**Background**

Solar module makers and repair shops cut silicon cells into strips, often from odd lots and broken cells that an automatic line won't take. They need a manual laser scriber: the operator lays a cell on it, the machine grooves the back, and the operator snaps the cell by hand. It will stand in an interlocked laser room where staff wear goggles.

**Goals**

- Take square cells of 156 to 210 mm, 0.18 mm thick, whole or broken.
- Hold whole, half and quarter cells flat with at least 4 kPa of suction.
- Scribe 500 cells an hour into thirds, hand loading included.
- Grooves no wider than 60 µm, placed within 0.1 mm.
- Draw fume off at 0.5 m/s or more at the cut, and filter it.
- Let the operator empty all dust without tools.

**Constraints**

- Volume: 120 machines a year. Parts and labour: at most US$9,000 each.
- Standing space, shut and with its screen: 1,400 x 800 mm. It must roll through a 900 mm doorway.
- Mass: at most 250 kg.
- The operator sits, with keyboard and screen. Knee room: at least 550 mm wide, 250 mm deep and 580 mm high.
- The operator may lean on the worktop with 500 N, and push by hand with 100 N on the screen or on the structure above the worktop.
- Supply: one 220 V, 50 Hz, 10 A socket. No compressed air or cooling water.
- Indoors, 15 to 35 °C, with silicon dust.
- Class 4 laser to IEC 60825-1, electrics to IEC 60204-1. The room's door contact must stop the laser.

## Design

## What 500 cells an hour and 60 µm ask for

500 cells an hour leaves 7.2 s each. Thirds need two grooves. With 15 mm of run-up at each end of a 210 mm cell, the head travels 2 x 240 mm and the table about 375 mm out and back. At 400 mm/s that is 855 / 400 = 2.1 s. With a second for starts and stops, the operator keeps about 4 s.

A 7 mm beam and an 80 mm lens give 4 x 1.064 µm x 80 / (π x 7) = 15 µm, or about 25 µm with a real beam's quality of 1.6. The focus then holds over roughly ±0.3 mm. Sag of table, arm and worktop must stay well inside that.

## Moving the beam over 210 mm

| Choice | Taken | Alternative | Why it loses |
|---|---|---|---|
| Beam | Fixed lens on a moving head | Scanning mirrors | A 210 mm field needs a lens of about 300 mm: 58 µm in theory, 93 µm in practice |
| Axes | Table in Y, head in X | Both stages under the table | The table would sweep 490 mm sideways instead of 250, and push the column outward |
| Arm | One column | Bridge on two | One is stiff enough, and cheaper |
| Drive | Ground ball screw, C5 | Toothed belt | Belt stretch eats into the 0.1 mm |
| Deck | 15 mm steel plate | 100 mm granite | 146 kg against 63: about 280 kg in all |
| Suction | Own pump for the table | Share the fume blower | Holding would rise and fall with the fume flow |

The head travels 300 mm and passes a 210 mm cell by 39 mm at each end before it meets a limit switch. The table travels 280 mm. Fully forward, it brings the cell wholly in front of the lens barrel, so the cell is loaded in the open.

The price of the moving head is that fibre and fume hose flex with it. I estimate a tightest fibre radius of 124 mm, to be tested.

A 10 mm lead turns 400 mm/s into 2,400 rpm, under the servos' 3,000. The X motor's 0.64 N·m gives 0.64 x 2π x 0.9 / 0.01 = 360 N.

With 40 N of head and slider at the far end, 338 mm from the column's axis, the 80 x 80 x 5 mm column tilts the head down by 0.015 mm, and the arm adds 0.003 mm.

## A table that the beam can cross

The beam runs off the cell on every groove, and would scribe a metal table there. The cell therefore lies on borosilicate glass, which lets the beam through. It lands 27.5 mm lower on a matt, dark anodised tray, spread to about 2.2 mm. The same tray catches the grit.

The glass spans 218 mm. At 6.5 mm thick it bows 0.055 mm under 9 kPa; at 4 mm it would bow 0.24 mm and use up most of the focus.

Broken cells leave holes open, so each of the 64 holes is its own throttle, 0.6 mm wide. Even all 64 pass only 64 x 0.28 mm² x 0.7 x 82 m/s = 1.0 l/s at 4 kPa. At that flow the 8 mm line loses about 16 velocity heads of 0.24 kPa, or 4 kPa more. The pump then sees 8 kPa, under the 9 of its relief valve, and its 80 l/min still make 1.3 x 0.92 = 1.2 l/s. Holes of 0.8 mm would hold quarters with only 2 to 3 kPa.

The vacuum switch, which tells an empty table, is set to 4.8 kPa. Table and line share the pump's 9 kPa: that leaves 9 / (1 + 1) = 4.5 kPa with no cell, and 9 / (1 + (55 / 64)²) = 5.2 kPa under the smallest quarter, which covers nine holes if it is square. As a 39 mm strip it covers six, which leaves 4.9 kPa. Whether the switch can tell that from an empty table has to be tested; if not, a finer one must take its place.

Two stops set the cell. The side stop is set back 5 mm where grooves run off.

## Keeping the deck flat on a welded cabinet

A weldment of tube and sheet scatters by a millimetre or two. The deck plate therefore touches only six pads, which stand 3 mm above the tubes and are milled to one plane after welding. Sealant fills the gap. A 500 N lean between pads 400 mm apart bends a 150 mm strip of plate by about 0.08 mm.

Stage and column stand on seats milled in the same face. The column turns about a dowel to square X to Y.

## Fume, dust and heat

The elbow's mouth is 58 mm from the cut. At an estimated 52 m³/h, the speed there would be 0.0144 / (5 x 0.0584² + 0.0006) = 0.82 m/s with the mouth lying on the table, and 0.41 m/s with it hanging free. Its middle is 36 mm above the glass and 46 mm aside from the cut, so the true speed lies between: the glass doubles only the flow along it, 2 x 0.41 x 46 / 58 = 0.65 m/s. With the mouth 10 mm higher, the same sum gives only 0.48. At the left end of a groove on a 210 mm cell, the mouth hangs beyond the table's edge, and the speed may still be under 0.5 m/s. A free mouth needs 0.5 x (10 x 0.0584² + 0.0006) = 0.0174 m³/s, or about 62 m³/h: the line must be made to draw that, or the table be widened on its left. The air passes a baffled dust box and an H13 cartridge before the blower. Two rear fans draw cooling air through filtered slots in the side panels.

## Stopping a Class 4 beam

The room is the enclosure, so beam and stages stay open. Stop button, key and room contact each work on two channels. With the side panels' switches, they open a safety relay that drops two contactors, opens the laser's interlock and removes the drives' torque. A lamp burns whenever the laser has power.

## Pieces and how they are made

At 120 a year, casting or moulding tools don't pay. The pieces are cut, bent, milled or turned. Only the two stage channels get extrusion dies.

| Pieces | Material | Process | What it asks of the shape |
|---|---|---|---|
| Frame, pads | S235 | Saw, weld, mill pads | Pads proud of the tubes |
| Skins, panels, shelves | DC01 | Laser, bend, powder coat | One thickness per piece |
| Deck plate | S235 | Plasma, stress relieve, mill | Seats and holes from one side |
| Worktop | 304 | Laser | Flat, bonded to the deck |
| Stage bodies | 6063 | Extrude, mill seats | Constant section |
| Housings, sliders, saddles | 6061 | Mill, anodise | Bores in line |
| Table base | 6061 | Mill, gun drill | Straight air galleries |
| Table plate | Borosilicate | Cut, diamond drill | Round holes |
| Column and foot | 6061 | Saw, mill, weld, finish mill | Stock on the seats |
| Lens group | 6061, brass | Turn | Seats from one chucking |
| Hose fitting, dust cup | Acetal | Turn | Round, threaded |
| Dust box | DC01, S235 | Laser, bend, turn, TIG | Closed seams |

Both stages share screw size, bearings, caps, collars, rails and carriages.

## Bought in

Laser source with output head, lens, window, servos and drives, ball screws, rails, bearings, couplings, blower, pump, filters, valves, computer, screen, safety relay, contactors, castors, feet, latches and drawer slides.

## Order of assembly

1. Weld the cabinet, mill the pads, coat.
2. Fit the rear wall's parts, the wired electrical plate, computer, dust box, blower and pump.
3. Lower the deck, bond the worktop, seal.
4. Bolt down the Y stage; fit table, column and X stage; square the axes.
5. Lay the cables, slide in the laser, and pass its head up through the hatch behind the column.
6. Fit lens group, fibre, hoses and screen.
7. Test earth, fit drawer and panels, then test the stop and focus: with a side panel off, the laser gets no power.

## Check against the brief

| Target | Verdict |
|---|---|
| Cells of 156 to 210 mm | Met: up to the limit switches, the strokes pass a 210 mm cell by 39 mm in X and 13 mm in Y |
| 4 kPa suction | To be tested; calculated: from about 5 kPa under the smallest quarter to 9 under a whole 210 mm cell |
| 500 cells/h | To be tested |
| 60 µm, 0.1 mm | To be tested; calculated spot 25 µm. For the 0.1 mm, screw error, squareness and heat have still to be added up |
| 0.5 m/s at the cut | To be tested; calculated 0.65, between 0.41 and 0.82. At the left end of a groove on a 210 mm cell it may be under 0.5, until line or table is changed |
| Dust without tools | Met: thumb screws, hand-turned cup, finger latches, knurled nuts |
| 1,400 x 800 mm, 900 mm door | Met: 1,185 x 685 mm, on castors |
| 250 kg | To be weighed; estimate 200 |
| Knee room | Met: 650 x 280 x 656 mm |
| 500 N, 100 N | To be tested. Calculated: 0.08 mm between the pads, and more at the front corners, which overhang them by 90 mm; 0.7 kN in the worst M5 screw of the screen's bracket |
| 10 A socket, no compressed air or cooling water | Met: 0.6 + 0.4 + 0.5 + 1 + 1.7 + 0.9 + 1.9 = 7 A; the vacuum pump is built in, and the laser is air cooled |
| 15 to 35 °C, silicon dust | To be tested, also for dust in the stages, which are open along their covers |
| IEC 60825-1, IEC 60204-1 | To be assessed |
| Door contact stops the laser | Drawn on two channels; to be tested |
| US$9,000 | Not costed; the fixed lens, single column, steel deck and shared stage parts serve it |

Weak spots; the brief itself sets the first, and the others stay open:

- The open beam depends on the room and on goggles.
- The table passes the column at 23 mm, and the dust cup ends 30 mm before the column's front. That is less than a hand's room, and goggles don't keep hands out of the beam. Stages and beam must therefore run only while the operator holds down two buttons, one with each hand; their distance from beam and column has to be worked out from the coast, and may ask for more room than the deck has.
- After a stop, an axis may coast about 35 mm, to be tested before the two buttons are placed.
- The focused beam also crosses the glass surface where it runs off, so the wear there needs a test. If the glass pits, the beam must be gated off at the cell's edge.

## Safety of the hands is still open

Keeping hands out of beam and stages is **missed**: the model that follows doesn't have the two-hand buttons yet. They hold up its release.

design.py (build123d, millimetres) builds the pieces and their assembly, and ends with product, the parts list, where each made piece names the folder of its shop programs. Its other words: bodies: what moves as one, the first standing still; joins: how the copies of a body hold; joints: a tree, each at 0 in the pose drawn; stops: copies that meet at the end of a range; couples: gears, screws, belts and cables; followers: pushed along until they touch; springs: their two ends; order: each copy with the way it comes from, and how far; show: about six seconds of the product at work; carries: the load of its use; yearly: how many are made in a year; spec: the ratings, loads, sizes and flows of such a product; drives: what moves each axis; tools: tool points with their payload; harnesses: wires and cables with their ends, holds and runs, cut to length; tolerances: datums, sizes and fits that matter, by piece. Part 1 of 8:

FILE: design.py
"""Hand-loaded 30 W fibre laser scriber for solar cells: the table runs in Y, the head in X.

Its class 4 beam and both stages are open: it works in an interlocked laser room, whose door contact plugs in at the rear.
"""

import math
from dataclasses import dataclass

from build123d import *


UP, DOWN, RIGHT, LEFT, BACK, FRONT = (0, 0, 1), (0, 0, -1), (1, 0, 0), (-1, 0, 0), (0, 1, 0), (0, -1, 0)
LOW, HIGH = (Align.CENTER, Align.CENTER, Align.MIN), (Align.CENTER, Align.CENTER, Align.MAX)
CUT = Mode.SUBTRACT
SIDES = (1, -1)

# Fasteners, by thread; the screws of stages, table, head and blower are set with medium thread lock, and pipe threads with sealant
CLEAR = {3: 3.4, 4: 4.5, 5: 5.5, 6: 6.6, 8: 9}
COUNTERBORE = {3: 6, 4: 8, 5: 10, 6: 11, 8: 15}
PITCH = {3: 0.5, 4: 0.7, 5: 0.8, 6: 1, 8: 1.25, 10: 1.5, 16: 2}
TAP_DRILL = {3: 2.5, 4: 3.3, 5: 4.2, 6: 5, 8: 6.8}
THREAD_DEPTH, RUN_OUT = {3: 7.5, 4: 10.5, 5: 10}, 3  # of blind threads; their holes go on for three pitches
LEAD_IN = 0.5  # chamfer at the mouth of a seat
DOWEL_D, DOWEL_L, DOWEL_SUNK, DOWEL_ROOM, DOWEL_SLOT = 5, 16, 10, 7, 8
REAM_STOCK, REAM_ROOM = 0.2, 1  # the drill is so much smaller than the reamer, and goes so much deeper
CAP_HEAD = {3: (5.5, 2.5), 4: (7, 3), 5: (8.5, 4), 6: (10, 5), 8: (13, 6)}  # ISO 4762: head, key
BUTTON_HEAD = {3: (5.7, 1.65, 2), 4: (7.6, 2.2, 2.5), 5: (9.5, 2.75, 3), 6: (10.5, 3.3, 4), 8: (14, 4.4, 5)}  # ISO 7380: head, height, key
SUNK_HEAD, COUNTERSINK = {5: (11.2, 3)}, {5: 11.6}  # ISO 10642: head, key; and a seat that leaves the head under the face
NUT = {3: (5.5, 2.4), 4: (7, 3.2), 6: (10, 5.2), 8: (13, 6.8), 16: (24, 8)}  # across flats, height; M16 is a thin nut
CLINCH_HOLE, STANDOFF_HOLE, STANDOFF_L = 5.4, 4.2, 10
G38, G38_PITCH, G114, G114_PITCH = 16.66, 1.337, 41.91, 2.309  # ISO 228 pipe threads G3/8 and G1 1/4
GLAND, GLAND_H, GLAND_GRIP, UNION, GLAND_PITCH = 16, 25, 16, 22, 1.5  # cable glands, with the height at which they grip, and bulkhead union
GLAND_BORES = {"Cable gland": 7, "Lead gland": 3.6}  # of their rubber inserts, done up


@dataclass(frozen=True)
class Clip:
    """A P-clip: its screw stands on the z axis, and what it holds runs along x."""

    d: float
    reach: float
    width: float
    wall: float

    @property
    def eye(self):
        return 0, self.reach, self.wall + self.d / 2


LEAD_CLIP, FIBRE_CLIP = Clip(3, 9.5, 10, 1.2), Clip(13, 17, 12, 1.5)
TIE_MOUNT_W, TIE_MOUNT_H, TIE_MOUNT_T, TIE_MOUNT_REACH = 10, 7, 3, 11  # its bridge stands so far from its screw
TIE_SLOT, TIE_SLOTS_APART = (3, 6), 10  # a pair of slots in a sheet takes one cable tie

# Sockets of bought units
PORT_PROUD, D_SHELL, D_SHELL_H, D_POST, D_FLANGE, D_FLANGE_H = 6, {9: 17, 15: 25.3, 25: 39}, 8.4, 4, 7, 12.5  # D-sub, IEC 60807-3: shells by their pins
M12, M12_PROUD, HEADER_PITCH, SIGNAL_PITCH, HEADER_H = 12, 10, 5.08, 3.81, 9  # round sockets, IEC 61076-2, and headers for pluggable terminals
M12_PINS = {"motor": ((2.9, 4),), "encoder": ((2.75, 7), (0, 1))}  # rings of pins: radius, number
C14_MOUTH, C14_DEEP, C14_PINS = (24.6, 16.6, 2), 16.5, ((-7, -2), (7, -2), (0, 2))  # IEC 60320: live, neutral, earth

# Cabinet
WIDTH, DEPTH, TOP, BOTTOM = 850, 650, 800, 100
SHEET, BEND_R, CORNER_R = 1.5, 1.5, 15
IN_X, IN_Y = WIDTH / 2 - SHEET, DEPTH / 2 - SHEET
KNEE_W, KNEE_D, OPENING_TOP = 650, 280, 710
KNEE_Y = KNEE_D - DEPTH / 2
LINER_GAP = 1  # to the cross rails
SIDE_OPENING, SILL_TOP, SILL_FLANGE = 490, 140, 25
WORKTOP_T = 2
BASE_T, BASE_GAP = 15, 3  # the base plate lies only on its milled pads; this gap to rails, liner and skins takes up the weldment's scatter of 2
BASE_TOP = TOP - WORKTOP_T
BASE_SEAT, BASE_SEAT_ROOM, BASE_SEAT_R, WORKTOP_GAP = 0.5, 1.5, 4.5, 0.5  # Y stage and column stand through the worktop, on seats milled in the base plate
SUNK = WORKTOP_T + BASE_SEAT
BASE_Z, SKIN_TOP = BASE_TOP - BASE_T, BASE_TOP - BASE_GAP
FRAME_TOP = BASE_Z - BASE_GAP
BEAD = 4  # the width of the sealant that fills this gap once the plate is screwed down
TUBE, TUBE_WALL, TUBE_R = 40, 2, 3  # frame tube
SOLE_T, SOLE_W, SOLE_L = 10, IN_X - KNEE_W / 2 - SHEET, 620
SOLE_TOP, SOLE_X = BOTTOM + SOLE_T, IN_X - SOLE_W / 2
POST_X, POST_Y, POST_L = IN_X - TUBE / 2, 285, FRAME_TOP - TUBE - SOLE_TOP
CROSS_L = 2 * (IN_X - TUBE)
PAD_W, PAD_L, PAD_T, PAD_HOLE, PAD_WASHER = 40, 60, 16, 13, (23, 8.4, 4)  # the base plate is screwed on from below; the wide holes let it be centred on the skins
PAD_X, PAD_Y, MIDDLE_PAD_Y = (CROSS_L - PAD_W) / 2, 200, POST_Y - (TUBE + PAD_W) / 2  # two on each side rail, and one under each end of the Y stage
LIFT_X, LIFT_Y, LIFT_THREAD = 300, 230, 10  # eye bolt holes of the base plate
FLOOR_T, FLOOR_W, FLOOR_Y = 2, 700, KNEE_Y + SHEET + TUBE
FLOOR_TOP = SOLE_TOP + FLOOR_T
FOOT_X, FOOT_Y, FOOT_Z, FOOT_D, FOOT_L, FOOT_THREAD = 372, 285, 20, 84, 120, 16
FRONT_CASTOR, REAR_CASTOR, CASTOR_BAR_W, CASTOR_THREAD = (SOLE_X, -165), (258, 275), 80, 8
SHELF_X, SHELF_W, SHELF_T, SHELF_LIP, SHELF_Z = -225, 310, 2, 20, (422, 542)
SHELF_L, SHELF_Y = IN_Y - KNEE_Y - SHEET, (IN_Y + KNEE_Y + SHEET) / 2
UNIT_Y, LASER_HOLES, COMPUTER_HOLES = 128, (200, 150), (262, 110)  # laser source and computer on their shelves
LASER, LASER_FAN_T = (286, 215, 95), 20

# Swivel castor
CASTOR_D = 75  # wheel diameter
CASTOR_W = 25  # tread width
CASTOR_H = 100  # total height, floor to plate top
CASTOR_PL = 77  # plate length
CASTOR_PW = 67  # plate width
CASTOR_PT = 2.5  # plate thickness
CASTOR_HX = 61.5  # bolt holes apart, along the plate's length
CASTOR_HY = 51.5  # bolt holes apart, along its width
CASTOR_HOLE = 8.2  # bolt hole
CASTOR_OFF = 30  # axle behind the swivel axis
CASTOR_HUB = 32  # hub length, between the fork's legs
CASTOR_AXLE = 8  # axle bolt
CASTOR_T = 2.5  # fork sheet thickness
CASTOR_RACE = 50  # diameter of the swivel bearing
CASTOR_RH = 9  # height of the swivel bearing

# Side panels, latches, rear wall
PANEL_W, PANEL_H, PANEL_FLANGE = SIDE_OPENING - 4, OPENING_TOP - SILL_TOP - 2, 18
BAND_DEPTH = PANEL_FLANGE + 0.7
PANEL_PIN_X, PANEL_PIN_IN, PANEL_PIN_HOLE = 180, 12, 9
PANEL_PIN_D, PANEL_PIN_TIP, PANEL_PIN_LAND, PANEL_PIN_L, PANEL_PIN_SHANK = 8, 3, 3, 10, 5  # the cone finds its hole from 3 aside
PANEL_TILT, PEG_D, PEG_L, PEG_IN, PEG_UP = 6, 8, 32, 25, 480  # a peg on each post, from the panel's lower edge
HOOK_T, HOOK_W, HOOK_ROOT, HOOK_ROOM, HOOK_CLAW = 2, 14, 4, 3, 19
HOOK_X = PANEL_W / 2 - SHEET - HOOK_T / 2
HOOK_REACH = PEG_IN * math.cos(math.radians(PANEL_TILT)) + PEG_UP * math.sin(math.radians(PANEL_TILT)) + PEG_D / 2
VENT_Z, VENT_SLOT, VENT_PITCH, VENT_COLUMNS, VENT_ROWS = 373, (27, 4.5), (35, 9), 10, 21
LEFT_VENT_Z, OUTLET_COLUMNS, OUTLET_ROWS, OUTLET_PITCH = 305, 6, 10, 7  # on the left, the laser's air leaves above the intake
OUTLET_AT, LASER_DUCT, LASER_DUCT_L = (-UNIT_Y, SHELF_Z[0] + LASER[2] / 2 - SILL_TOP), (212, 72), 48
MAT, MAT_R, MAT_T, MAT_WINDOW, MAT_STUDS, MAT_HOLE, MAT_BAR = (396, 238), 5, 8, (350, 192), (370, 212), 9, 10  # dust filter behind the slots
LATCH_X, LATCH_Z, LATCH_L, LATCH_H, LATCH_CUT, LATCH_TRAVEL = 153, 669, 136, 38, (132, 34), 14
HATCH_X, HATCH_Z, HATCH_W, HATCH_H, HATCH_LAP = 70, 442, 540, 590, 20
FANS, FAN_SIZE, FAN_T, FAN_HOLES = {"upper fan": (-285, 610), "lower fan": (-285, 250)}, 120, 38, 105  # behind the computer and behind the blower
GUARD_T, GUARD_GAP, GUARD_RINGS, GUARD_SPOKE = 1, 5, range(23, 59, 7), 3
FAN_TAB, FAN_TABS = (8, 2.8, 0.5), {"+": 19.5, "-": 27.5}  # two tabs on the side of a fan's frame, so far from the wall
INLET_AT, INLET_CUT, INLET_SCREWS = (-355, 702), (27.5, 32), 40  # fused IEC C14 inlet
CORD_BOOT, PLUG_AT, PLUG_T, PLUG_BOOT = (0, -35, 13), (-110, 320), 20, 45  # the ends of the mains cord
PLUG_END = (-PLUG_BOOT, 0, PLUG_T / 2)
MAIN_SWITCH_AT, INTERLOCK_AT = (-260, 715), (-250, 345)  # the isolator is just under the worktop's edge
BAND_LIP, PANEL_SWITCH_Z, PANEL_SWITCH_L = 24, 697, 45
CAM_PLATE, CAM_PLATE_T, CAM_BODY, CAM_DEEP, CAM_HOLES, CAM_SHAFT, CAM_HOLE, CAM_POLES = 48, 5, 43, 30, (36, 36), 6, 10, (14, 20)  # main switch
INLET_EARTH_AT, BAR_EARTH_AT, STRAP_X, STRAP_Y, STRAP_Z = (-310, 728), (-295, 350), 335, 200, 165  # earth studs of rear wall, floor and side panels
COVER_STRAP_AT, COVER_STRAP_Z, STRAP_L = (110, 285), 230, 350  # on the floor and on the rear cover

# Keyboard drawer
DRAWER_W, DRAWER_H, DRAWER_Z, DRAWER_LIP = KNEE_W - 5, 50, 656, 15
SLIDE_L, SLIDE_H, SLIDE_T, SLIDE_TRAVEL, SLIDE_Y, SLIDE_Z = 250, 27, 10, 175, -308, 682
SLIDE_OUTER_HOLES, SLIDE_INNER_HOLES = (101, 229), (35, 215)
TRAY_W, TRAY_L, TRAY_H, TRAY_Y, TRAY_Z = KNEE_W - 2 * SLIDE_T, 265, 42, 3 - DEPTH / 2, DRAWER_Z + SHEET
PULL_CUT, PULL_DEEP, PULL_RIM, PULL_Y, KEYBOARD_Y = (90, 22), 18, 3, 28, -216  # a finger pocket under the tray, behind the front

# Both stages: x runs toward the motor from the drive housing's face, z up from the body's underside
STAGE_FLOOR, STAGE_WALL, STAGE_H, COVER_T = 11, 5, 64, 3
COVER_Z = STAGE_H - COVER_T
REGISTER_W, REGISTER_TOP, REGISTER_PLAY, RAIL_SEAT = 1, 15, 0.1, 16  # milled edges that set the end blocks and rails in line
RAIL_L, RAIL_W, RAIL_H, RAIL_PITCH, RAIL_SINK, RAIL_X, RAIL_Z = 400, 15, 10, 40, 4.5, -208, 10  # miniature rail 15
CARRIAGE_L, CARRIAGE_W, CARRIAGE_H, CARRIAGE_HOLES, CARRIAGES = 42.1, 32, 16, (20, 25), (-10, 33)
SCREW_D, LEAD, SCREW_Z, SHOULDER_X = 12, 10, 43, -3  # ball screw
JOURNAL, JOURNAL_L, DRIVE_END, DRIVE_END_L, TAIL, TAIL_L = 10, 36, 8, 15, 8, 11
NUT_D, NUT_L, NUT_FLANGE, NUT_FLATS, NUT_FLANGE_T, NUT_PCD = 24, 30, 42, 32, 10, 32
FIXED_D, FIXED_W, FREE_D, FREE_W, COLLAR_D, COLLAR_L, LOCK_NUT_L = 26, 8, 22, 7, 14, 5, 8  # bearings 7000 and 608
FIXED_X = SHOULDER_X + COLLAR_L
FIXED_SEAT, SHOULDER_D = FIXED_X + 2 * FIXED_W, 22
ROOM_X, WINDOW_X, WINDOW_L, WINDOW_R, PILOT_DEPTH = FIXED_SEAT + 4, 41, 34, 6.5, 4  # coupling room and motor seat
CAP, CAP_R, CAP_T, CAP_GAP, CAP_HOLES = (44, 34), 3, 6, 1, (35, 22)  # the gap stays open over a pair of bearings that is 0.5 short
CAP_SPIGOT, CAP_BORE, CAP_RELIEF = FIXED_D - 0.1, 16, 1
BUFFER_D, BUFFER_PROUD, BUFFER_SEAT, BUFFER_RECESS = 30, 6, 1, 30.2
NUT_ROOM, SCREW_WAY, NIPPLE_Z, NIPPLE_R = NUT_L + 1, SCREW_D + 2, 12.7, 18  # in the slider; grease nipples of carriage and nut
NIPPLE_EXTENSION = 32  # brings the inner carriage's nipple out past the ball nut's flange
NIPPLE_ROOM, NIPPLE_ROOM_AT = (8, 3), (0, NIPPLE_R, SCREW_Z)  # the ball nut's nipple dips into the end block while the buffer gives
SLIDER_L, SLIDER_Z, SLIDER_TOP, WING_Z = 110, RAIL_Z + CARRIAGE_H, 59, 52
RISER_IN, RISER_OUT, RISER_TOP, RISER_HOLES = 32, 41, 67, (66, 73)
CARRIAGE_SEAT = SLIDER_Z + 21.5
SADDLE_W, SADDLE_SEAT = 84, 6.5
CARRIAGE_LEDGE, TONGUE, TONGUE_H = (8, 3), (100, 2 * RISER_IN - REGISTER_PLAY), 1.5  # these line up carriages, slider and saddle
LET_IN = 1  # table, head mount and laser head are each let in so deep, between milled edges
END_IN, END_PLATE, END_LIFT = 16, 8, 0.5
HOUSING_SCREWS, BLOCK_SCREW_Y, BLOCK_SCREW_SEAT, COVER_SCREW_X, COVER_SCREW_Y = (10, 54), 16, 5.5, 15, 19
SENSOR_Z, SENSOR_HOLES, SENSOR_BASE, SENSOR_SLOT, SENSOR_PAST, HOME_STEP = 30, 19, 3, 12.75, 12, 28
SENSOR_LEAD = (0, 6, 3)  # where a sensor's lead leaves its back
FLAG_Z, FLAG_HOLES, FLAG_L = 73, 10, 36
Y_CLIPS, Y_CLIP_Z, X_CLIPS, X_CLIP_Y = (-285, -200, -115), 30, (-348, -248, -148), 36.5
CLIP_WASHER = (9, 4.3, 0.8)  # ISO 7089 M4; it keeps the tips of the Y clips' screws within the wall, out of the slider's way
SLIDER_END = -(CAP_T + BUFFER_PROUD + SLIDER_L / 2)  # the slider's middle, on the buffer at the motor's end


@dataclass(frozen=True)
class Motor:
    square: float
    bolts: float
    screw: int
    pilot: float
    flange: float
    shaft: float
    shaft_l: float
    length: float
    torque: float
    peak: float
    stagger: float = 0  # of its two sockets, so that the cable of one angled plug passes the other

    @property
    def plugs(self):
        """The mouths of its M12 sockets."""
        return {name: (s * self.stagger, self.square / 2 + M12_PROUD, -along * self.length) for name, along, s in (("motor", 0.5, -1), ("encoder", 0.85, 1))}


@dataclass(frozen=True)
class Stage:
    name: str
    width: float
    wall_h: float
    cover_w: float
    rails: tuple
    travel: float
    body_end: float
    motor_x: float
    motor: Motor
    mount: tuple  # the drive housing's outer end: width, height
    coupling: tuple  # diameter, length, hub, clamp screw

    @property
    def inner(self):
        return self.width / 2 - STAGE_WALL

    @property
    def register(self):
        return self.inner - REGISTER_W

    @property
    def ledge(self):
        """Both sides of the rib under the slider; the first rail's carriages lie against it."""
        side = self.rails[0] + CARRIAGE_W / 2
        return side, side + CARRIAGE_LEDGE[0]

    @property
    def block_w(self):
        return 2 * self.register - REGISTER_PLAY

    @property
    def room(self):
        """The bore in which the coupling turns."""
        return self.coupling[0] + 3

    @property
    def window(self):
        return WINDOW_L, self.room + 3

    @property
    def coupling_x(self):
        return SHOULDER_X + JOURNAL_L + DRIVE_END_L - self.coupling[2]

    @property
    def key_hole(self):
        """Mouth and diameter of the way to the clamp screw of the motor's hub."""
        _, aside, along = coupling_screws(self, 0)[1]
        x = self.coupling_x + along
        return (x, -aside, COVER_Z if x < self.body_end else self.mount[1]), COUNTERBORE[self.coupling[3]]

    @property
    def body_start(self):
        return self.far - END_IN

    @property
    def far(self):
        """The inner face of the end block."""
        return SLIDER_END - self.travel - SLIDER_L / 2 - NUT_FLANGE_T - BUFFER_PROUD

    @property
    def sensors(self):
        """Far limit, home, near limit."""
        return SLIDER_END - self.travel - SENSOR_PAST, SLIDER_END + SENSOR_PAST - HOME_STEP, SLIDER_END + SENSOR_PAST


Y_STAGE = Stage("Y", 60, 51, 60, (0,), 280, 68, 83, Motor(40, 46, 4, 30, 5, 8, 25, 82, 0.32, 1.0), (44, 64), (25, 32, 11, 3))
X_STAGE = Stage("X", 94, 61, 62, (-24, 24), 300, 63, 92, Motor(60, 70, 5, 50, 7.5, 14, 30, 80, 0.64, 1.9, 12), (64, 75), (32, 40, 13, 4))
Y_ORIGIN, Y_FOOT_W, Y_FOOT_HOLES, Y_FOOT_Y = 157, 88, 74, (-255, -100, 55, 210)
Y_DOWELS = [(-Y_FOOT_HOLES / 2, y, -SUNK) for y in (180, -225)]  # in a hole and a slot
X_ORIGIN, ARM_Z, ARM_HOLES = 217, 1134, (50, 72)
ARM_SEAT, KEY_WAY = 0.5, 12  # the arm's seat in the column, and the holes that its screws go in by
Y_SADDLE_T, X_SADDLE_T, X_SADDLE_LEFT = 27, 12, 115

# Column and its controls
COLUMN, COLUMN_WALL, COLUMN_R, COLUMN_X, COLUMN_Y = 80, 5, 3, 188, 140
COLUMN_FOOT_T, COLUMN_FOOT_X, COLUMN_FOOT_D, COLUMN_FOOT_HOLES, COLUMN_FOOT_SEAT = 12, (-56, 94), 124, (56, 104), 5.5
COLUMN_CAP_T, COLUMN_Z, COLUMN_FRONT = 3, TOP + COLUMN_FOOT_T, COLUMN_Y - COLUMN / 2
COLUMN_L = ARM_Z + X_STAGE.width / 2 - COLUMN_CAP_T - COLUMN_Z
COLUMN_WINDOW, COLUMN_WINDOW_Z, COLUMN_COVER, COLUMN_COVER_Z, COLUMN_COVER_HOLES = (44, 170), 940, (70, 346), 1004, (-162, 36, 162)
STOP_Z, START_Z, LAMP_Z, SUCTION_Z, BUTTON_THREAD, BUTTON_HOLE, LAMP_THREAD, LAMP_PITCH = 1000, 944, 912, 880, 22, 22.3, 10, 1
COLUMN_WINDOW_R, COLUMN_DOWEL = 8, (0, -52, -SUNK)  # the column is squared to the Y stage about its dowel
KEY_SWITCH_AT, COLUMN_EARTH_AT = (152, 1030), (150, 890)  # y and z on its left face, which the operator sees
CABLE_WAY, HOSE_WAY, HOSE_WAY_AT, WAY_R = (60, 60), (52, 56), (254, 170), 7  # under its foot
HEAD_WAY, HEAD_WAY_Y, FIBRE_WAY = (54, 54), 235, 16  # behind its foot: the laser's output head comes up here on its fibre
FIBRE_HATCH, FIBRE_HATCH_R, FIBRE_HATCH_HOLES = (84, 64), 2, 70
ARM_BACK = COLUMN_FRONT + ARM_SEAT

# Suction table
TABLE, TABLE_H, TABLE_R, TABLE_Y = 250, 35, 2, -165
TABLE_Z = TOP + RISER_TOP + Y_SADDLE_T - LET_IN
GLASS, GLASS_T, GLASS_R = 236, 6.5, 8  # it spans the chamber, and bows 0.06 under a whole cell
RECESS, LEDGE = GLASS + 1, TABLE_H - GLASS_T
SUCTION_HOLE, SUCTION_MOUTH, SUCTION_PITCH, SUCTION_COUNT = 0.6, 3, 26, 8  # each hole is its own throttle, so those that a half or broken cell leaves open leak little
CHAMBER, CHAMBER_R, CHAMBER_FLOOR, TABLE_HOLES = 218, 11, 6, (90, 50)  # wider than the cell: where the beam runs off, it has spread to 2.2 on the dust tray
DUST_TRAY_H, DUST_TRAY_PLAY, DUST_SLOT_H, DUST_SLOT_R = 8, 1, 10, 3.5  # the tray draws out through the table's left wall
TRAY_FRONT, TRAY_FRONT_T, TRAY_SCREW_Y, TRAY_SCREW_Z = (232, 30), 5, 70, 24
CORD, CORD_GROOVE, CORD_ASIDE = 2, (3, 1.4), 2.5  # the tray's seal, its groove, and its middle from the slot's edge
SADDLE_RECESS, SADDLE_RECESS_R = (SADDLE_W + REGISTER_PLAY, 130), 9
GLASS_CLIP, GLASS_CLIP_T, GLASS_CLIPS = (12, 16), 0.5, (-100, 40)  # on the left rim
LIFT_NOTCH, LIFT_NOTCH_R, LIFT_NOTCH_UNDER = 30, 7, 1.5  # between the clips, a finger gets under the glass
CELL, STRIP_T, STRIP_L, STRIP_HOLES = 210, 2, 228, (-108, 0, 108)  # the stops centre a 210 cell
STRIP_W, RIM_MIDDLE = (TABLE - CELL) / 2, (TABLE + RECESS) / 4
STRIP_HEEL, STRIP_TOE, STRIP_RELIEF = 1, 3, 0.4
STRIP_X = (TABLE - STRIP_W) / 2 - RIM_MIDDLE
STRIP_DOWELS, STRIP_DOWEL_D, STRIP_DOWEL_L, STRIP_DOWEL_SLOT = (92, -92), 3, 8, 5  # in a hole and a slot
SIDE_FINGER, SIDE_SET_BACK, SIDE_TOE = 15, 5, 7  # the side stop touches the cell only at its rear corner
PORT_Z, SPOUT_Y = 14.5, -50  # at the end of its travel the dust cup leaves a finger's room of 27 before the buttons
GALLERY_D, GALLERY_IN, GALLERY_PAST, PORT_D, PORT_DEPTH = 8, 9, 5, 9, 12  # the filtered air runs from spout to cap inside the table's walls, out of the beam
CORE_PLUG, CORE_PLUG_H, CORE_PLUG_WALL, CORE_PLUG_GRIP = 10, 3, 0.75, 0.05  # a cup plug closes each gallery's mouth
SPOUT_SCREW_AT, SUCTION_CAP_SCREW_AT, SUCTION_CAP_SEAT = (7, 9.5), (18, -8.5), 16  # spout and cap are each held by two screws, which pass the galleries by
VACUUM_SWITCH_X, VACUUM_SWITCH_D, VACUUM_SWITCH_L, VACUUM_SWITCH_LEAD = -50, 30, 38, (20, 0, 33)  # on the chamber's rear wall; its lead lies beyond the beam's reach
PORT_RING, PORT_SEAT = (10, 1.5), (13.2, 1.15)  # an O-ring and its counterbore
SPOUT_D, SPOUT_L, CUP_D, CUP_L, SUCTION_CAP_D = 50, 80, 60, 40, 56
SUCTION_CAP_L = 34  # it holds elbow and tube beyond the beam's reach
SPOUT_BORE, SPOUT_FLOOR, CUP_BORE, CUP_FLOOR, CUP_THREAD, CUP_PITCH, CUP_THREAD_L, CUP_SEAL = 38, 16, 40, 4, 48, 1.5, 12, 1.6
DUST_HOLE, DUST_HOLE_ASIDE = 8, 14.5  # from the chamber into the spout, in front of the return pipe
RETURN_D, RETURN_WALL, RETURN_LAP, RETURN_SOCKET = 12, 1, 12, 12.1  # the pipe for the filtered air
CUP_FILTER_D, CUP_FILTER_L, CUP_FILTER_AT = 25, 70, 40  # its end stands out of the spout, for the fingers
G38_CORE, G38_DEPTH = 15.25, 12

# Head: heights from the underside of the focus ring
HEAD_X, HEAD_Z, HEAD_D = 10, 992, 52
MOUNT_W, MOUNT_T, MOUNT_H, MOUNT_R, MOUNT_HOLES, MOUNT_SEAT = 72, 35, 84, 2, (59, 46), 10
ISOLATOR, ISOLATOR_Z, ISOLATOR_H, ISOLATOR_HOLES, NOSE_D, NOSE_L, BOOT_L = 46, 98, 134, (30, 60), 30, 28, 56
SADDLE_FRONT = ARM_BACK - RISER_TOP - X_SADDLE_T
HEAD_Y = SADDLE_FRONT + 2 * LET_IN - MOUNT_T - ISOLATOR / 2
FOCUS_THREAD, FOCUS_PITCH, FOCUS, BARREL_Z, LAND_D, LAND_TOP = 44, 1, 3, 9, 42, 19
RING_H, RING_LIP, RING_MOUTH, RING_LOCK_Z = 33, 4, 29, 14
SPRING_D, SPRING_WIRE, SPRING_COILS, SPRING_FREE, SPRING_L = 34, 2, 3, 30, 20
SLEEVE_D, SLEEVE_NOSE, SLEEVE_MOUTH, SLEEVE_TOP, BARREL_SCREWS = 36, 28, 23, 48, (78, 91)
KEY_Z, KEY_THREAD, KEY_D, KEY_R, KEY_SLOT, KEY_FLOOR = 41.5, 5, 3.5, 15.8, 3.6, 15.5  # dog-point screw and its slot
OPTIC_D, LENS_Z, LENS_EDGE, LENS_T = 20, 14, 2, 3.4  # f 80 lens
WINDOW_D, WINDOW_T, WINDOW_CORD, WINDOW_SQUEEZED = 15, 2, 2, 1.6  # the protective window lies on an O-ring in the nozzle's neck
APERTURE, RETAINER_THREAD, RETAINER_PITCH, RETAINER_BORE, RETAINER_L, RETAINER_SLOT = 12, 22, 0.75, 18, 5, (1.5, 1)
NOZZLE_D, NOZZLE_TIP, NOZZLE_Z, NOZZLE_L = 25, 5, -2, 46
NOZZLE_THREAD, NOZZLE_THREAD_L, NOZZLE_BORES, NOZZLE_MOUTH = 20, 6.5, ((10, -20), (6, -33), (4, -41)), 3  # each bore clears 1.5 beam widths

# Fume pipe and hoses
PIPE_X, PIPE_D, PIPE_WALL, PIPE_Z, PIPE_TOP = -83, 32, 2, 995, 1265
ELBOW_Z, ELBOW_D, ELBOW_R, ELBOW_REACH, ELBOW_SOCKET = 964, 35, 24, 47, 14  # the socket is short enough to go on above the table's rear stop
CLAMP_W, CLAMP_H, CLAMP_PITCH, CLAMP_FRONT, CLAMP_PINCH, CLAMP_HOLES = 42, 30, 36, 28, 22, 24
CLAMP_SLIT, CLAMP_SEAT = 2, 9
HOSE_D, FIBRE_D, TUBE_D = 32, 13, 12
HOSE_AT, FIBRE_AT, FIBRE_SLOT = (261, 160), (COLUMN_X + COLUMN / 2 + FIBRE_CLIP.eye[2], 186), FIBRE_D + 1
FIBRE_CLIPS, HOSE_CLIP_Z, HOSE_CLIP_W, HOSE_CLIP_WALL = (850, 1130), 1165, 16, 3  # on the column; they take the pull of both arches
BULKHEAD_THREAD, BULKHEAD_PITCH, BULKHEAD_D, BULKHEAD_BORE, BULKHEAD_ENDS = 36, 1.5, 40, 25, (-60, 36)
PIPE_BORE, CUFF_L = PIPE_D - 2 * PIPE_WALL, 22  # the fume hose plugs in by a cuff at each end
HOSE_BORE, HOSE_WALL, HOSE_LAP, BAND_W = HOSE_D - 0.4, 3, 26, 9  # hoses in the cabinet and their worm clamps
BAND_IN = (HOSE_LAP - BAND_W) / 2
TUBE_AT, Y_GLAND_AT = (-230, 175), ((-180, 205), (-185, 240), (-65, 185), (-230, 140))  # glands of motor, encoder, sensors and vacuum switch

# Monitor
MONITOR_W, MONITOR_H, MONITOR_EDGE, MONITOR_T, MONITOR_BEZEL = 450, 300, 22, 45, 16
MONITOR_AT, VESA = (535, -15, 1005), 100  # VESA 100 pattern, M4
BRACKET_W, BRACKET_H, BRACKET_T, BRACKET_Y, BRACKET_Z, BRACKET_HOLES = 50, 195, 8, 132, 980, (28, 170)
ARM_TUBE, ARM_Y, ARM_CABLE_HOLE, VESA_T = (30, 50), 124, 24, 3
ARM_PLUG_HEAD, ARM_PLUG_DEEP, ARM_PLUG_HOLE, MONITOR_PORTS = 5, 17, (19, 30), (80, 105)  # the ports, for 12 V and video, from the monitor's middle
DC_PLUG, HDMI_PLUG = 10, (20, 10, 3)  # 10 and 20.6 across: both pass the column's cable hole
ARM_X0 = COLUMN_X + COLUMN / 2 + BRACKET_T
ARM_L = MONITOR_AT[0] + 25 - ARM_X0
STUB_L = ARM_Y - ARM_TUBE[0] / 2 - (MONITOR_AT[1] + MONITOR_T + VESA_T)

# Fume blower, dust box and the table's vacuum pump
BLOWER_X, BLOWER_Y, BLOWER_MOUNT_H, BLOWER_FEET, BLOWER_FEET_X = -320, 120, 20, (83, 205), 136.5
BLOWER_PORT_X, BLOWER_PORT_Y, BLOWER_PORT_Z, BLOWER_GLAND, BLOWER_STUD = 218, 45, 39, (160, 0, 238), 13
SILENCER_L, SILENCER_TAIL, EXHAUST_R = 100, 30, 25
EXHAUST_AT = (BLOWER_X + BLOWER_PORT_X + SILENCER_L + SILENCER_TAIL + EXHAUST_R, BLOWER_Y - BLOWER_PORT_Y)  # the filtered air leaves through the floor; a second hose elbow there leads it to the shop's duct
BOX_X, BOX_Y, BOX_L, BOX_W, BOX_H, BOX_T = 200, BLOWER_Y + BLOWER_PORT_Y, 190, 180, 160, 2
BOX_FEET, BOX_RIM, BOX_WINDOW, LID_T, GASKET_T, LID_HOLES = (BOX_L + 34, 96), 6, (140, 122), 3, 4, (158, 126)
LID, LID_R, BOX_WINDOW_R, GASKET_FITTED = (BOX_W, 146), 4, 12, 0.7 * GASKET_T  # the lid draws off over the heads of the floor's screws
BOX_OUTLET_Z, BOX_MIDDLE = BLOWER_MOUNT_H + BLOWER_PORT_Z, BOX_T + (BOX_H - BOX_T) / 2
SPIGOT_L, INLET_SPIGOT_L, INLET_SPIGOT_NECK = 60, 35, 28
BOSS_AT, BOSS_D, BOSS_H = (20, -55), 22, 12  # the pump blows into the box, so that its air too leaves by the filter
BAFFLE, BAFFLE_DROP, CARTRIDGE_D, CARTRIDGE_L, CARTRIDGE_LAP = (40, 50), 28, 100, 130, 20
RELIEF_RUN, RELIEF_BRANCH, RELIEF_H, RELIEF_L = 100, 72, 95, 135  # the relief valve on its tee, at the blower's inlet
PUMP_AT, PUMP_FEET, PUMP_FOOT_T, PUMP_MOUNT_H, PUMP_STUD, PUMP_STUD_L = (-22, 258), (170, 70), 4, 20, 6, 18
PUMP_INLET, PUMP_OUTLET, PUMP_RELIEF, PUMP_GLAND = (5, 0, 144), (75, 0, 144), (28, 0, 160), (-35, 33, 110)
VALVE_TUBE, VALVE_LEAD, ELBOW_TUBE = (-42, 0, 20), (27, 0, 76), (30, 0, 18)  # the mouths of suction valve and push-in elbow
TUBE_BORE, TUBE_IN, UNION_IN = 8, 18, 16  # a tube is pushed so far into them and into the bulkhead union, until its whole wall bears on the shoulder

# Electrical plate, seen from the rear; each wire entry faces a slot of a duct
PLATE_W, PLATE_H, PLATE_T, PLATE_X, PLATE_Z, PLATE_HOLES, PLATE_RAIL = 380, 520, 2.5, 130, 470, (320, 430), (20, 10)
PLATE_Y = KNEE_Y + SHEET + PLATE_RAIL[1] + PLATE_T
ENTRY_DEEP, CORE_ENTRY, CORE_PITCH = 6, 4, 5
THREE_CORES = {"L": -CORE_PITCH, "N": 0, "PE": CORE_PITCH}
DRIVES_AT, DRIVE_W, DRIVE_H, DRIVE_HOLES, DRIVE_DEEP, DRIVE_FEED = ((130, 130), (70, 130)), 40, 143, 156, 170, 51
DRIVE_SOCKETS, DRIVE_PINS = {"motor": (-10, -20), "encoder": (10, 45), "command": (10, -10)}, {"motor": 4, "encoder": 9, "command": 15}
STO_CORES, SIGNAL_ENTRY = {"STO1": -3.5, "STO2": 0, "COM": 3.5}, 2.8
SUPPLY_AT, SUPPLY_HOLES, SUPPLY_STRIP, SUPPLY_PITCH = (30, -198), (150, 50), (99, 16), 9.5
SUPPLY_SCREWS = {mark: (SUPPLY_STRIP[0], (4 - k) * SUPPLY_PITCH, SUPPLY_STRIP[1]) for k, mark in enumerate("L N PE -V1 -V2 -V3 +V1 +V2 +V3".split())}
DIN_L, DIN_H, DIN_X, DIN_Y, DIN_HOLES = 230, 7.5, -73, (130, -50), 210
DUCT_L, DUCT_W, DUCT_H, DUCT_WALL, DUCT_PITCH, DUCT_SLOT, DUCT_HOLES, DUCT_X, DUCT_Y = 350, 25, 60, 1.5, 20, 12, 260, -10, (240, 20, -120)
RISER_AT = (DUCT_X + (DUCT_L + DUCT_W) / 2 + 1.5, 80)
DUCT_GAPS, RISER_GAPS = {1: (-110,)}, {1: (170, 150, -50, -70, -110), -1: (10, -170)}  # fingers that are broken out of a duct's two walls, where bundles turn
BOARD, BOARD_T, BOARD_R, BOARD_AT, BOARD_HOLES, BOARD_HOLE = (110, 90), 1.6, 2, (98, -50), (100, 80), 3.2
BOARD_PLUG_IN, CHANNEL_X, CHANNEL_PITCH, SENSOR_NAMES = 7, -16, 7, ("far", "home", "near")
BOARD_INPUTS = ["ready", "vacuum", "button", *[f"{axis} {name}" for axis in "YX" for name in SENSOR_NAMES]]
BOARD_PLUGS = {  # J1 onward; each stands upright, at its place along the upper (1) or lower (-1) edge
    "supply": (-38, -1), "computer": (6, -1), "valve": (-38, 1), "blower": (-27, 1), **{name: (CHANNEL_X + k * CHANNEL_PITCH, 1) for k, name in enumerate(BOARD_INPUTS)},
}
BOARD_NETS = {name: name.upper().replace(" ", "_") for name in BOARD_INPUTS}
CARD_LINES = ["GND", "VALVE_ON", "BLOWER_ON", None, None, *[f"{net}_OUT" for net in BOARD_NETS.values()], "CARD_COM"]  # zigzag along the D-sub; two idle pins part the two grounds
BOARD_POLES = {  # from pin 1
    "supply": ["VIN", "GND"], "computer": CARD_LINES[::2] + CARD_LINES[1::2], "valve": ["VALVE", "GND"], "blower": ["BLOWER", "GND"],
    **{name: ["+24V"] * name.endswith(SENSOR_NAMES) + ["GND", net] for name, net in BOARD_NETS.items()},
}
BOARD_POSTS = [(BOARD_PLUGS["computer"][0] + s * (D_SHELL[15] / 2 + D_POST), BOARD_PLUG_IN - BOARD[1] / 2, 0) for s in SIDES]
BOARD_Z = STANDOFF_L - PLATE_T
EARTH_BAR, EARTH_BAR_AT, EARTH_BAR_HOLES, EARTH_WAYS, EARTH_PITCH, EARTH_WAY_Z = (98, 9, 15), (-133, -170), 88, 12, 6.5, 9
TERMINAL_GROUPS = {"L": -50, "N": -70, "L1": -90, "N1": -110, "+24": -130, "0V": -150}  # three bridged terminals each; L1 and N1 lie behind the contactors
TERMINAL_PITCH, CONDUCTOR, CONDUCTOR_Z, BRIDGE_PIN, BRIDGE_Z = 5.2, (2.6, 2), 17, 2, 34


@dataclass(frozen=True)
class Device:
    """A device on one of the rails; its wire entries, by their markings, lie so far from its middle and from the rail."""

    rail: int
    spots: list
    size: tuple  # width, height, depth, height of the nose, depth of the shoulders
    entry: float
    top: dict
    bottom: dict

    @property
    def entries(self):
        """The floor of each entry."""
        return {mark: (x, end * (self.size[1] / 2 - ENTRY_DEEP), z) for end, row in zip(SIDES, (self.top, self.bottom)) for mark, (x, z) in row.items()}


def tiers(*rows):
    """Rows of eight terminals, from the rail outward; a dash is a place that has none."""
    return {mark: ((3.5 - k) * CORE_PITCH, 8 + 17 * tier) for tier, row in enumerate(rows) for k, mark in enumerate(row.split()) if mark != "-"}

DIN_DEVICES = {
    "Breaker": Device(0, [21], (35.6, 85, 68, 45, 44), 7, {"1": (9, 20), "3": (-9, 20)}, {"2": (9, 20), "4": (-9, 20)}),
    "Contactor": Device(
        0, [-21, -67], (45, 58, 73, 35, 51), 5, {"1": (15, 40), "3": (7, 40), "21": (-5, 40)},
        {"2": (15, 40), "4": (7, 40), "22": (-5, 40), "A1": (-13, 28), "A2": (-5, 28), "A2b": (-5, 16)},
    ),
    "Control fuse": Device(0, [-93.5], (6.2, 70, 62, 45, 45), 4.6, {"1": (0, 30)}, {"2": (0, 30)}),
    "Safety relay": Device(  # S: inputs; P and M: their short-proof 24 V and 0 V; O: switched 24 V; Y: feedback; plain numbers: dry contacts
        0, [-120], (45, 100, 115, 80, 80), CORE_ENTRY,
        tiers("O3 O4 M3 - - O5 O6 M4", "P1 S7 M1 S33 S34 P2 S8 M2", "S11 S12 S21 S22 S31 S32 S41 S42"),
        tiers("O1 O2 Y1 Y2 - - - -", "- 13 14 - - A1 A2 -", "23 24 33 34 S51 S52 S61 S62"),
    ),
    "Control supply": Device(0, [-163.5], (40, 125, 113, 110, 85), 4, {"+": (14, 40), "-": (8, 40), "-b": (-8, 40)}, {"L": (15, 40), "N": (10, 40), "PE": (5, 40)}),
    "Lamp fuse": Device(1, [-16], (6.2, 70, 62, 45, 45), 4.6, {"2": (0, 30), "4": (0, 14)}, {"1": (0, 30), "3": (0, 14)}),
    "Blower breaker": Device(1, [-28.5], (17.5, 85, 68, 45, 44), 7, {"1": (0, 20)}, {"2": (0, 20)}),
    "Blower relay": Device(1, [-171], (16, 90, 76, 60, 50), 5, {"A1": (4, 25), "A2": (-2, 25)}, {"11": (4, 25), "14": (-2, 25)}),
    "Mains filter": Device(1, [10], (45, 70, 60, 45, 45), 4, {"L2": (17, CONDUCTOR_Z), "N2": (-17, CONDUCTOR_Z)}, {"L": (17, CONDUCTOR_Z), "N": (-17, CONDUCTOR_Z), "PE": (0, CONDUCTOR_Z)}),
    "Terminal": Device(1, [x + k * TERMINAL_PITCH for x in TERMINAL_GROUPS.values() for k in (1, 0, -1)], (5, 48, 42, 33, 31), 3.8, {"top": (0, CONDUCTOR_Z)}, {"bottom": (0, CONDUCTOR_Z)}),
    "End stop": Device(1, [TERMINAL_GROUPS["L"] + (0.5 - k) * DUCT_PITCH for k in range(len(TERMINAL_GROUPS) + 1)], (4.2, 48, 44, 36, 33), 0, {}, {}),
}
CONDUCTORS = {"Mains filter": "Filter line", "Terminal": "Terminal bar"}  # what carries the current straight through a device

# Cables beyond the plate
SHELF_DUCT_AT, SHELF_DUCT_GAPS = (-95, 140), {1: (-150, -130, -110), -1: (-150,)}  # under the laser's shelf, to the valve and the rear wall
SHELF_EDGE, FAN_TIE_AT, CORD_TIE_AT, TUBE_TIE_Y, LIP_TIE_DOWN = SHELF_X + SHELF_W / 2, (-120, 300), (-362, 45), PUMP_AT[1], 13  # tie slots in a shelf's top and its right lip
BLOWER_TIE_AT, PUMP_TIES, PUMP_TIE_DOWN = (-155, -11), (190, 70), 17  # the pump's ties go through one slot and round the lip's edge
SOCKETS_AT, SOCKETS_SIZE, SOCKETS_EARS, SOCKETS_EAR_T, SOCKETS_PITCH, SOCKETS_CORD = (-220, -5), (160, 50, 40), 176, 2, 100, (90, 14, 28)  # sockets of computer and monitor
COMPUTER_PORTS, COMPUTER_PINS = {"board": (-36, 16), "laser": (20, 16), "X": (73, 16), "Y": (73, 48), "video": (-36, 48)}, {"board": 15, "laser": 25, "X": 15, "Y": 15}
COMPUTER_INLET = (65, 45)  # mains goes in at its other end
DRIVE_TIES_AT, DRIVE_TIES_W, DRIVE_TIES_EDGE, DRIVE_TIES_FLANGE, DRIVE_TIES_HOLES = (30, 220, 695), 110, 10, 22, 70  # a bracket under the base plate takes the pull of the drives' four cables
FEED_X, FEED_Y, FEED_TIES_Y, FEED_TIES_X = -290, -3.5, (170, 55), (-220, -85, 50)  # under the base plate, from the main switch to the breaker
LOOM_TIES, LOOM_Y, VACUUM_TIE_X, DECK_TIE_AT = (5, 95), 92, -160, (-52, 70)  # the monitor's cables, and the leads of vacuum switch and Y sensors
SWITCH_CLIPS, SWITCH_LEAD_Y, BASE_EARTH_AT, HIGH_RUN = (-320, -130), 14, (295, 110), 750
COLUMN_LOOM_Y, COLUMN_TIE_Z, COLUMN_LOOM_TIE_AT = 165, 866, (250, 70)  # the controls' loom stands in the column's right rear corner, behind the monitor's cables
X_CABLES_Y, X_CABLE_TIES = 123.5, (866, 980)  # and the X motor's two cables on its left wall


# ---------------------------------------------------------------- Features


def at(origin, z=UP, x=None):
    """The place whose z axis points along z."""
    return Plane(origin, x or (BACK if abs(z[0]) == 1 else RIGHT), z).location


def grid(size, z=0, x=0, y=0):
    """The four corners of a rectangular pattern."""
    return [(x + a * size[0] / 2, y + b * size[1] / 2, z) for a in SIDES for b in SIDES]


def upright(size, x, y=0, z=0):
    """The same pattern on a face that looks along x."""
    return [(x, a, b) for a, b, _ in grid(size, 0, y, z)]


def lifted(points, z):
    return [(x, y, z) for x, y, *_ in points]


def placed(frame, points):
    return [tuple((frame * Pos(p)).position) for p in points]


def square_on(circle):
    """The sides of four holes at 45 degrees on a bolt circle."""
    return (circle * math.cos(math.radians(45)),) * 2


def block(x0, x1, y0, y1, z0, z1, mode=Mode.ADD):
    with Locations(((x0 + x1) / 2, (y0 + y1) / 2, (z0 + z1) / 2)):
        Box(abs(x1 - x0), abs(y1 - y0), abs(z1 - z0), mode=mode)


def bosses(points, d, length, way=UP, mode=Mode.ADD):
    with Locations(*[at(p, way) for p in points]):
        Cylinder(d / 2, length, align=LOW, mode=mode)


def holes(points, d, depth, way=UP):
    bosses(points, d, depth, way, CUT)


def blind_threads(points, d, way=UP):
    holes(points, d, THREAD_DEPTH[d], way)
    holes(points, TAP_DRILL[d], THREAD_DEPTH[d] + RUN_OUT * PITCH[d], way)


def seats(points, d, depth, way=UP):
    """Bores that fit, each with its lead-in."""
    holes(points, d, depth, way)
    with Locations(*[at(p, way) for p in points]):
        Cone(d / 2 + LEAD_IN, d / 2, LEAD_IN, align=LOW, mode=CUT)


def dowel_hole(point):
    """Reamed from below, with room for the chips."""
    seats([point], DOWEL_D, DOWEL_ROOM)
    holes([point], DOWEL_D - REAM_STOCK, DOWEL_ROOM + REAM_ROOM)


def let_in(width, length, z):
    """A shallow groove along y, in the face at z, that lines up a piece of this width."""
    with Locations((0, 0, z)):
        Box(width + REGISTER_PLAY, length, LET_IN, align=HIGH, mode=CUT)


def slot(length, width, depth, place):
    with BuildSketch(Plane(place)) as outline:
        SlotOverall(length, width)
    extrude(outline.sketch, depth, mode=CUT)


def slab(w, h, r, t, place=Location(), mode=Mode.ADD):
    """A plate or pocket with round corners, from its place along z."""
    with BuildSketch(Plane(place)) as outline:
        RectangleRounded(w, h, r)
    extrude(outline.sketch, t, mode=mode)


def tie_slots(place, depth):
    """The cable runs between them, along the place's y."""
    for s in SIDES:
        slab(*TIE_SLOT, 1, depth, place * Pos(s * TIE_SLOTS_APART / 2, 0), CUT)


def d_sub(pins, place):
    """A socket with its flange and two jack posts; its rows run along the place's x."""
    slab(D_SHELL[pins] + 2 * D_FLANGE, D_FLANGE_H, 1, 0.5, place)
    slab(D_SHELL[pins], D_SHELL_H, 2.5, PORT_PROUD, place)
    with Locations(place), GridLocations(D_SHELL[pins] + 2 * D_POST, 1, 2, 1):
        Cylinder(2.4, PORT_PROUD, align=LOW)
        Cylinder(1.4, PORT_PROUD, align=LOW, mode=CUT)


def header(poles, place, pitch=HEADER_PITCH):
    """The shroud that takes a pluggable terminal block."""
    slab(poles * pitch + 2, HEADER_H, 0.5, PORT_PROUD, place)
    slab(poles * pitch, HEADER_H - 2, 0.5, PORT_PROUD, place, CUT)
    with Locations(place), GridLocations(pitch, 1, poles, 1):
        Box(1, 1, PORT_PROUD - 1, align=LOW)


def turned(*profile, mode=Mode.ADD):
    """A profile of (diameter, z), revolved about z."""
    with BuildSketch(Plane.XZ) as section:
        Polygon(*[(d / 2, z) for d, z in profile], align=None)
    revolve(section.sketch, Axis.Z, mode=mode)


@dataclass(frozen=True)
class Thread:
    """A turned thread about z, from its free end to its relief at a shoulder or floor."""

    d: float
    pitch: float
    start: float
    end: float
    male: bool = True
    relief: float = 2  # pitches

    @property
    def way(self):
        return math.copysign(1, self.end - self.start)

    @property
    def last(self):
        """Where the full thread ends."""
        return self.end - self.way * self.relief * self.pitch

    @property
    def root(self):
        """The diameter of the relief, and of the chamfer's start."""
        return self.d - 1.5 * self.pitch if self.male else self.d + 0.4

    def chamfer(self, crest):
        return [(self.root, self.start), (crest, self.start + self.way * abs(crest - self.root) / 2)]

    @property
    def profile(self):
        return [*self.chamfer(self.d), (self.d, self.last)] + [(self.root, self.last), (self.root, self.end)] * bool(self.relief)

    @property
    def listed(self):
        return {"male": self.male, "d": self.d, "pitch": self.pitch, "from": [0, 0, self.start], "to": [0, 0, self.last]}


def corners(side):
    """One side of a turned piece, given from the bottom up as (diameter, z) and threads."""
    return [p for item in side for p in (item.profile[:: int(item.way)] if isinstance(item, Thread) else [item])]


def sleeve_side(d, z0, z1, edge):
    """A plain outside with both edges chamfered; or, with a negative edge, a bore."""
    return [(d - 2 * edge, z0), (d, z0 + abs(edge)), (d, z1 - abs(edge)), (d - 2 * edge, z1)]


def hollow(outside, inside):
    turned(*corners(outside), *corners(inside)[::-1])


def hexagon(flats, z0, z1, mode=Mode.ADD):
    with BuildSketch(Plane.XY.offset(z0)) as outline:
        RegularPolygon(flats / 2, 6, major_radius=False)
    extrude(outline.sketch, z1 - z0, mode=mode)


def folded(plane, line, length, t=SHEET, r=BEND_R):
    """Bent sheet: its metal lies to the left of the line, and runs from the plane along its normal."""
    points = [Vector(*p) for p in line]
    ways = [(b - a).normalized() for a, b in zip(points, points[1:])]
    lefts = [Vector(-w.Y, w.X) for w in ways]
    other = [p + (a + b) * (t / (1 + a.dot(b))) for p, a, b in zip(points, [lefts[0], *lefts], [*lefts, lefts[-1]])]
    with BuildSketch(plane) as section:
        Polygon(*points, *other[::-1], align=None)
        for k, (a, b) in enumerate(zip(ways, ways[1:]), 1):
            inside, outside = (other[k], points[k]) if a.cross(b).Z > 0 else (points[k], other[k])
            for corner, radius in ((inside, r), (outside, r + t)):
                fillet(section.vertices().sort_by_distance(corner)[0], radius)
    extrude(section.sketch, length, dir=plane.z_dir)


def box_tube(w, h, wall, r, length):
    with BuildPart() as tube:
        with BuildSketch():
            RectangleRounded(w, h, r)
            RectangleRounded(w - 2 * wall, h - 2 * wall, max(r - wall, 0.5), mode=CUT)
        extrude(amount=length)
    return tube.part


def ring(outside, bore, length):
    with BuildPart() as part:
        turned((bore, 0), (outside, 0), (outside, length), (bore, length))
    return part.part


# ---------------------------------------------------------------- Cabinet


def foot_holes(side):
    return [(side * (FOOT_X - SOLE_X), s * FOOT_Y, 0) for s in SIDES]


def make_right_sole_plate():
    """Carries two posts, two feet and a front castor."""
    with BuildPart() as plate:
        slab(SOLE_W, SOLE_L, 3, SOLE_T)
        holes(foot_holes(1), FOOT_THREAD, SOLE_T)
        holes(grid((CASTOR_HY, CASTOR_HX), y=FRONT_CASTOR[1]), CASTOR_THREAD, SOLE_T)
    return plate.part


def make_left_sole_plate():
    with BuildPart() as plate:
        add(make_right_sole_plate())
        mirror(about=Plane.YZ, mode=Mode.REPLACE)
    return plate.part


PUMP_MOUNTS = grid(PUMP_FEET, 0, *PUMP_AT)


def make_castor_bar():
    """Carries the rear castors, and the rear mounts of the vacuum pump."""
    with BuildPart() as bar:
        Box(KNEE_W + 2 * SHEET, CASTOR_BAR_W, SOLE_T, align=LOW)
        holes([p for s in SIDES for p in grid((CASTOR_HY, CASTOR_HX), x=s * REAR_CASTOR[0])], CASTOR_THREAD, SOLE_T)
        holes(placed(Pos(0, -REAR_CASTOR[1]), PUMP_MOUNTS[::2]), PUMP_STUD, SOLE_T)
    return bar.part


def make_post():
    return box_tube(TUBE, TUBE, TUBE_WALL, TUBE_R, POST_L)


def make_side_rail():
    return box_tube(TUBE, TUBE, TUBE_WALL, TUBE_R, SOLE_L)


def make_cross_rail():
    return box_tube(TUBE, TUBE, TUBE_WALL, TUBE_R, CROSS_L)


def make_mounting_pad():
    """It stands proud of its rail; the tops of all six are milled to one plane on the welded cabinet."""
    with BuildPart() as pad:
        Box(PAD_W, PAD_L, PAD_T, align=LOW)
        holes([(0, 0, 0)], PAD_HOLE, PAD_T)
    return pad.part


BLOWER_MOUNTS = grid(BLOWER_FEET, 0, BLOWER_X + BLOWER_FEET_X, BLOWER_Y)
BOX_SCREWS = grid(BOX_FEET, 0, BOX_X, BOX_Y)


def make_floor():
    with BuildPart() as floor:
        block(-FLOOR_W / 2, FLOOR_W / 2, FLOOR_Y, IN_Y, 0, FLOOR_T)
        holes(BLOWER_MOUNTS, CLEAR[8], FLOOR_T)
        holes(BOX_SCREWS, CLEAR[6], FLOOR_T)
        holes(PUMP_MOUNTS[1::2], CLEAR[PUMP_STUD], FLOOR_T)
        holes(PUMP_MOUNTS[::2], COUNTERBORE[PUMP_STUD], FLOOR_T)  # wide, over the castor bar's threads
        holes([(*EXHAUST_AT, 0)], HOSE_D + 0.2, FLOOR_T)
    return floor.part


def make_knee_liner():
    x, front = KNEE_W / 2, SHEET - KNEE_D
    with BuildPart() as liner:
        folded(Plane.XY, [(-x, front), (-x, 0), (x, 0), (x, front)], FRAME_TOP - TUBE - BOTTOM)
        ears, rail = (FRAME_TOP - TUBE - BOTTOM, FRAME_TOP - BOTTOM), TUBE / 2 + LINER_GAP
        for s in SIDES:  # the sides go on up between the cross rails, so that no air passes the filters by
            block(s * x, s * (x + SHEET), front, -rail, *ears)
        block(-KNEE_W, KNEE_W, -POST_Y - KNEE_Y - rail, -POST_Y - KNEE_Y + rail, *ears, CUT)
        holes([(-x - SHEET, SLIDE_Y + y - KNEE_Y, SLIDE_Z - BOTTOM) for y in SLIDE_OUTER_HOLES], CLEAR[4], KNEE_W + 2 * SHEET, RIGHT)
    return liner.part
